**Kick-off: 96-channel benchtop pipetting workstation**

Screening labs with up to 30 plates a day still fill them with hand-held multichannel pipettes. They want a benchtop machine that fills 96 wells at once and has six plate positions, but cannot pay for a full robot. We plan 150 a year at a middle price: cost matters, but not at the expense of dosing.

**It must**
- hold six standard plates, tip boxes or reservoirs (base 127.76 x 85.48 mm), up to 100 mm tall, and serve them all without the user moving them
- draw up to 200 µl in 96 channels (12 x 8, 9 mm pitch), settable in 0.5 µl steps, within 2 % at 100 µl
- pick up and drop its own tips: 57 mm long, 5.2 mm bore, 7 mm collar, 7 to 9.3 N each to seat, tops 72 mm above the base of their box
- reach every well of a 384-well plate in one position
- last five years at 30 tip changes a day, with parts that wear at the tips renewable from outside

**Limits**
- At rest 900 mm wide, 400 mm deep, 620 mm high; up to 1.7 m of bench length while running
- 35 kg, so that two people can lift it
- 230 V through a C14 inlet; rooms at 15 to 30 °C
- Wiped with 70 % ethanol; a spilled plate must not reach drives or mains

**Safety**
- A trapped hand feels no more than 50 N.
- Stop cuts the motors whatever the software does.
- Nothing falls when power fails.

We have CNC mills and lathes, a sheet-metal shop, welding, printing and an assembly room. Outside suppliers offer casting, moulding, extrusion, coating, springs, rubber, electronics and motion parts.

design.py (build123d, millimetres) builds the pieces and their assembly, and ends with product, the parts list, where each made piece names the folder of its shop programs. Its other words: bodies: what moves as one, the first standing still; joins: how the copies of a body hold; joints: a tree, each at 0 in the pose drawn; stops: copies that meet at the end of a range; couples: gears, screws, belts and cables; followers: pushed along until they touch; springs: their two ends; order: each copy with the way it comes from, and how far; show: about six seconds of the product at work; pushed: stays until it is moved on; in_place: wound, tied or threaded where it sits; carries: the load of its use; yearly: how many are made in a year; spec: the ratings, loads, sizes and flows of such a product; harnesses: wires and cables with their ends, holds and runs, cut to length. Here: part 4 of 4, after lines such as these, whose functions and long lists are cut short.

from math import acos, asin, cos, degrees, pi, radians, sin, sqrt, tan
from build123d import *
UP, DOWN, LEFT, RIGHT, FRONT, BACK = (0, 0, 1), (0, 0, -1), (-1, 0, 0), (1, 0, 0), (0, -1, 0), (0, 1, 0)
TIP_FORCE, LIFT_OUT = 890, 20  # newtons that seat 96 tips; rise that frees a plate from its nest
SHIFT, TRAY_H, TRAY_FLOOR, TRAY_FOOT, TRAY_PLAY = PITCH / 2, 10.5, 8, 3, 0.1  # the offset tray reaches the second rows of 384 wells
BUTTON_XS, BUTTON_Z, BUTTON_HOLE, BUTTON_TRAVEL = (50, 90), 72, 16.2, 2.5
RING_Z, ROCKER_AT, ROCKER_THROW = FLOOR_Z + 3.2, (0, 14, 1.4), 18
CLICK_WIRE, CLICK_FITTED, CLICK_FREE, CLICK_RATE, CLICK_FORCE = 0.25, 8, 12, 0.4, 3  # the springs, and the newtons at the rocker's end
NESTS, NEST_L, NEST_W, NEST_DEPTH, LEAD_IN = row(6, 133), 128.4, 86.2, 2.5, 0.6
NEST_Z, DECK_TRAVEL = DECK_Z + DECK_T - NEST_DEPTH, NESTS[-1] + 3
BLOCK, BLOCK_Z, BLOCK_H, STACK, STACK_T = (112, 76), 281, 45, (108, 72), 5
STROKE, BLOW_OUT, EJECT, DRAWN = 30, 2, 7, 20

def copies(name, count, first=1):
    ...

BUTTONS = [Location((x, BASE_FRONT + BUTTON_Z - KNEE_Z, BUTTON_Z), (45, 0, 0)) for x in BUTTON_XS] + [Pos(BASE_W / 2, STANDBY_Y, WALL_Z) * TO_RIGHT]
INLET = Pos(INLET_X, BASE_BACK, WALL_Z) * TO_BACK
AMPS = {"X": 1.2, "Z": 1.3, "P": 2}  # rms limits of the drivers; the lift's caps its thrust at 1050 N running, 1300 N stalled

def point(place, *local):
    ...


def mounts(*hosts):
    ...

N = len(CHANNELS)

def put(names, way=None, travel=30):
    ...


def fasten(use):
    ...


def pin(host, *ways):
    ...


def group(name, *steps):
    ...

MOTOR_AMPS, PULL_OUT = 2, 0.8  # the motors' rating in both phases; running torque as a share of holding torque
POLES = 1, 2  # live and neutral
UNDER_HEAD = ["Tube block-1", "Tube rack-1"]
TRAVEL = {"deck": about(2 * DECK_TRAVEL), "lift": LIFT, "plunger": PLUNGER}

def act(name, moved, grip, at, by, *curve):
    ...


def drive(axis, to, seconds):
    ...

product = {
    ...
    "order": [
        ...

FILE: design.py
        group("plunger", put("Retainer-1"), put(copies("Piston", N), UP, 65), put("Piston pad-1", UP),
              group("drive plate", put("Drive plate-1"), put([*copies("Bush", 4), "Flag pin-1"], UP)), put("@drive plate", UP), fasten("retainer"),
              put("Nut post-1", UP), put("Plunger nut-1", UP), fasten("plunger nut")),
        group("left cheek", *pin("Cheek-1", DOWN, BACK), put("Home sensor-2", RIGHT), fasten("plunger sensor")), group("right cheek", *pin("Cheek-2", DOWN, BACK)),
        group("bridge", put("Bridge-1"), put(["Plunger motor-1", "Plunger screw-1"], UP, 60), fasten("plunger motor"), put(mounts("Bridge-1"), UP, 60)),
        group("pump", *pin("Cylinder block-1", DOWN, UP), put(copies("Nozzle seal", N), DOWN, 5),
              put("@nozzles", DOWN, 10), fasten("nozzle plate"), put(copies("Piston seal", N), UP, 5), put("Seal plate-1", UP, 10), fasten("block"),
              put(copies("Push rod", 4), DOWN, 80), put(copies("Stripper spring", 4), UP), put(copies("Rod cap", 4), UP),
              put(copies("Guide shaft", 4), UP), fasten("shaft feet"), put("@plunger", UP, 140), put("@left cheek", UP, 110), put("@right cheek", UP, 110),
              fasten("cheeks"), put("@bridge", UP, 50), fasten("bridge"), fasten("shaft tops"),  # shafts and nut are tightened after a full stroke
              put("Stripper-1", DOWN), fasten("stripper")),
        put("Head plate-1", FRONT), fasten("head plate"), put(mounts("Head plate-1"), FRONT), put("@pump", FRONT), fasten("pump"),
        put("Head cover-1", FRONT, 110), fasten("head cover"),
        group("bezel", put("Bezel-1"), put("Touch screen-1", BACK, 40), put(copies("Screen pad", 2), BACK, 40),
              put(copies("Screen strap", 2), BACK), fasten("straps"), put(copies("Bezel spacer", 4), BACK)),
        put("@bezel", FRONT, 90), fasten("stays"), put("Column cover-1", BACK, 180), put("Column cap-1", UP), fasten("column cover"),
        # tips come in their box, and the head picks up its own
        put(copies("Tip", N), DOWN, 12), put(["Tip box-1", "Reservoir-1", *UNDER_HEAD, "Plate 96-1"], UP, 20),

        group("tray", put("Offset tray-1"), put("Tray spring-1", RIGHT), fasten("tray spring")), put("@tray", UP, 20), put("Plate 384-1", UP, 20), put(copies("Racked tip", N), UP, 60),
    ],
    "show": [
        drive("deck", -NESTS[5], 1.2), drive("lift", -89, 0.7), drive("plunger", -DRAWN - BLOW_OUT, 0.6), drive("lift", 0, 0.7),
        drive("deck", -NESTS[1], 1.4), drive("lift", -87, 0.7), drive("plunger", 0, 0.6), drive("lift", 0, 0.7), drive("deck", 0, 0.7),
    ],
    "carries": [{"on": ["Deck-1"], "newtons": 20}],
    "spec": {
        "size": [810, 340, 550], "grams": 30000, "volts": 230, "watts": 100,
        "mates": [["Deck-1", "SBS nest"], ["Plate 96-1", "SBS plate"], ["Nozzle-1", "tip cone 200"], ["Nozzle plate-1", "pitch 9"],
                  ["Tip-1", "tip 200"], ["Tip box-1", "tip hole 200"], ["Plate 96-1", "wells 96"]],
        "wetted": ["Tip-1", "Reservoir-1", "Plate 96-1", "Plate 384-1"], "meets": ["water", "ethanol"], "range_c": [15, 30],
        "work": [{"drive": f"{axis} motor", "by": "motor", "out": axis, "travel": TRAVEL[axis][1] - TRAVEL[axis][0], "newtons": force,
                  "rated": PULL_OUT * torque * amps / MOTOR_AMPS}
                 for (axis, force, torque), amps in zip((("deck", 20, 550), ("lift", TIP_FORCE, 1200), ("plunger", 600, 1000)), AMPS.values())],
        "loads": [{"on": "Deck-1", "newtons": TIP_FORCE, "way": DOWN, "at": (0, 0, NEST_Z)},
                  {"on": "Cylinder block-1", "newtons": TIP_FORCE, "way": UP, "at": (0, 0, BLOCK_Z)}],
        "acts": [
            act("switch on", "mains", "Mains rocker-1", point(INLET * Pos(ROCKER_AT), 7, 0, 4),
                [*copies("Rocker spring", 2), *[[f"Rocker plunger-{k}", f"Contact blade-{k}"] for k in POLES]],
                (0, CLICK_FORCE), (7.3, 2.2), (9, 0), (10.7, -0.8), (ROCKER_THROW, -1.4)),
            act("plate in nest", "tip box", "Tip box-1", (NESTS[0], -41, NEST_Z + 30), ["weight"], (LIFT_OUT, -1.1), (0, -1.1)),
            act("plate in nest", "reservoir", "Reservoir-1", (NESTS[1], -41, NEST_Z + 30), ["weight"], (LIFT_OUT, -0.5), (0, -0.5)),
            act("key press", "start", "Start button-1", point(BUTTONS[1], 0, 0, 2.3), ["switch spring"], (0, 2), (2, 4), (BUTTON_TRAVEL, 5)),
            act("shift plate for 384 wells", "plate 384", "Plate 384-1", (NESTS[4], -43, NEST_Z + 20), [["Plate 384-1", "Tray spring-1"]], (0, 2.2), (SHIFT, 2.2)),
            act("key press", "stop", "Stop button-1", point(BUTTONS[0], 0, 0, 2.3), ["switch spring"], (0, 2), (2, 4), (BUTTON_TRAVEL, 5)),
            act("lift", "plate 96", "Plate 96-1", (NESTS[5], -41, NEST_Z + 15), ["weight"], (0, 0.5), (LIFT_OUT, 0.5)),
        ],
    },
}
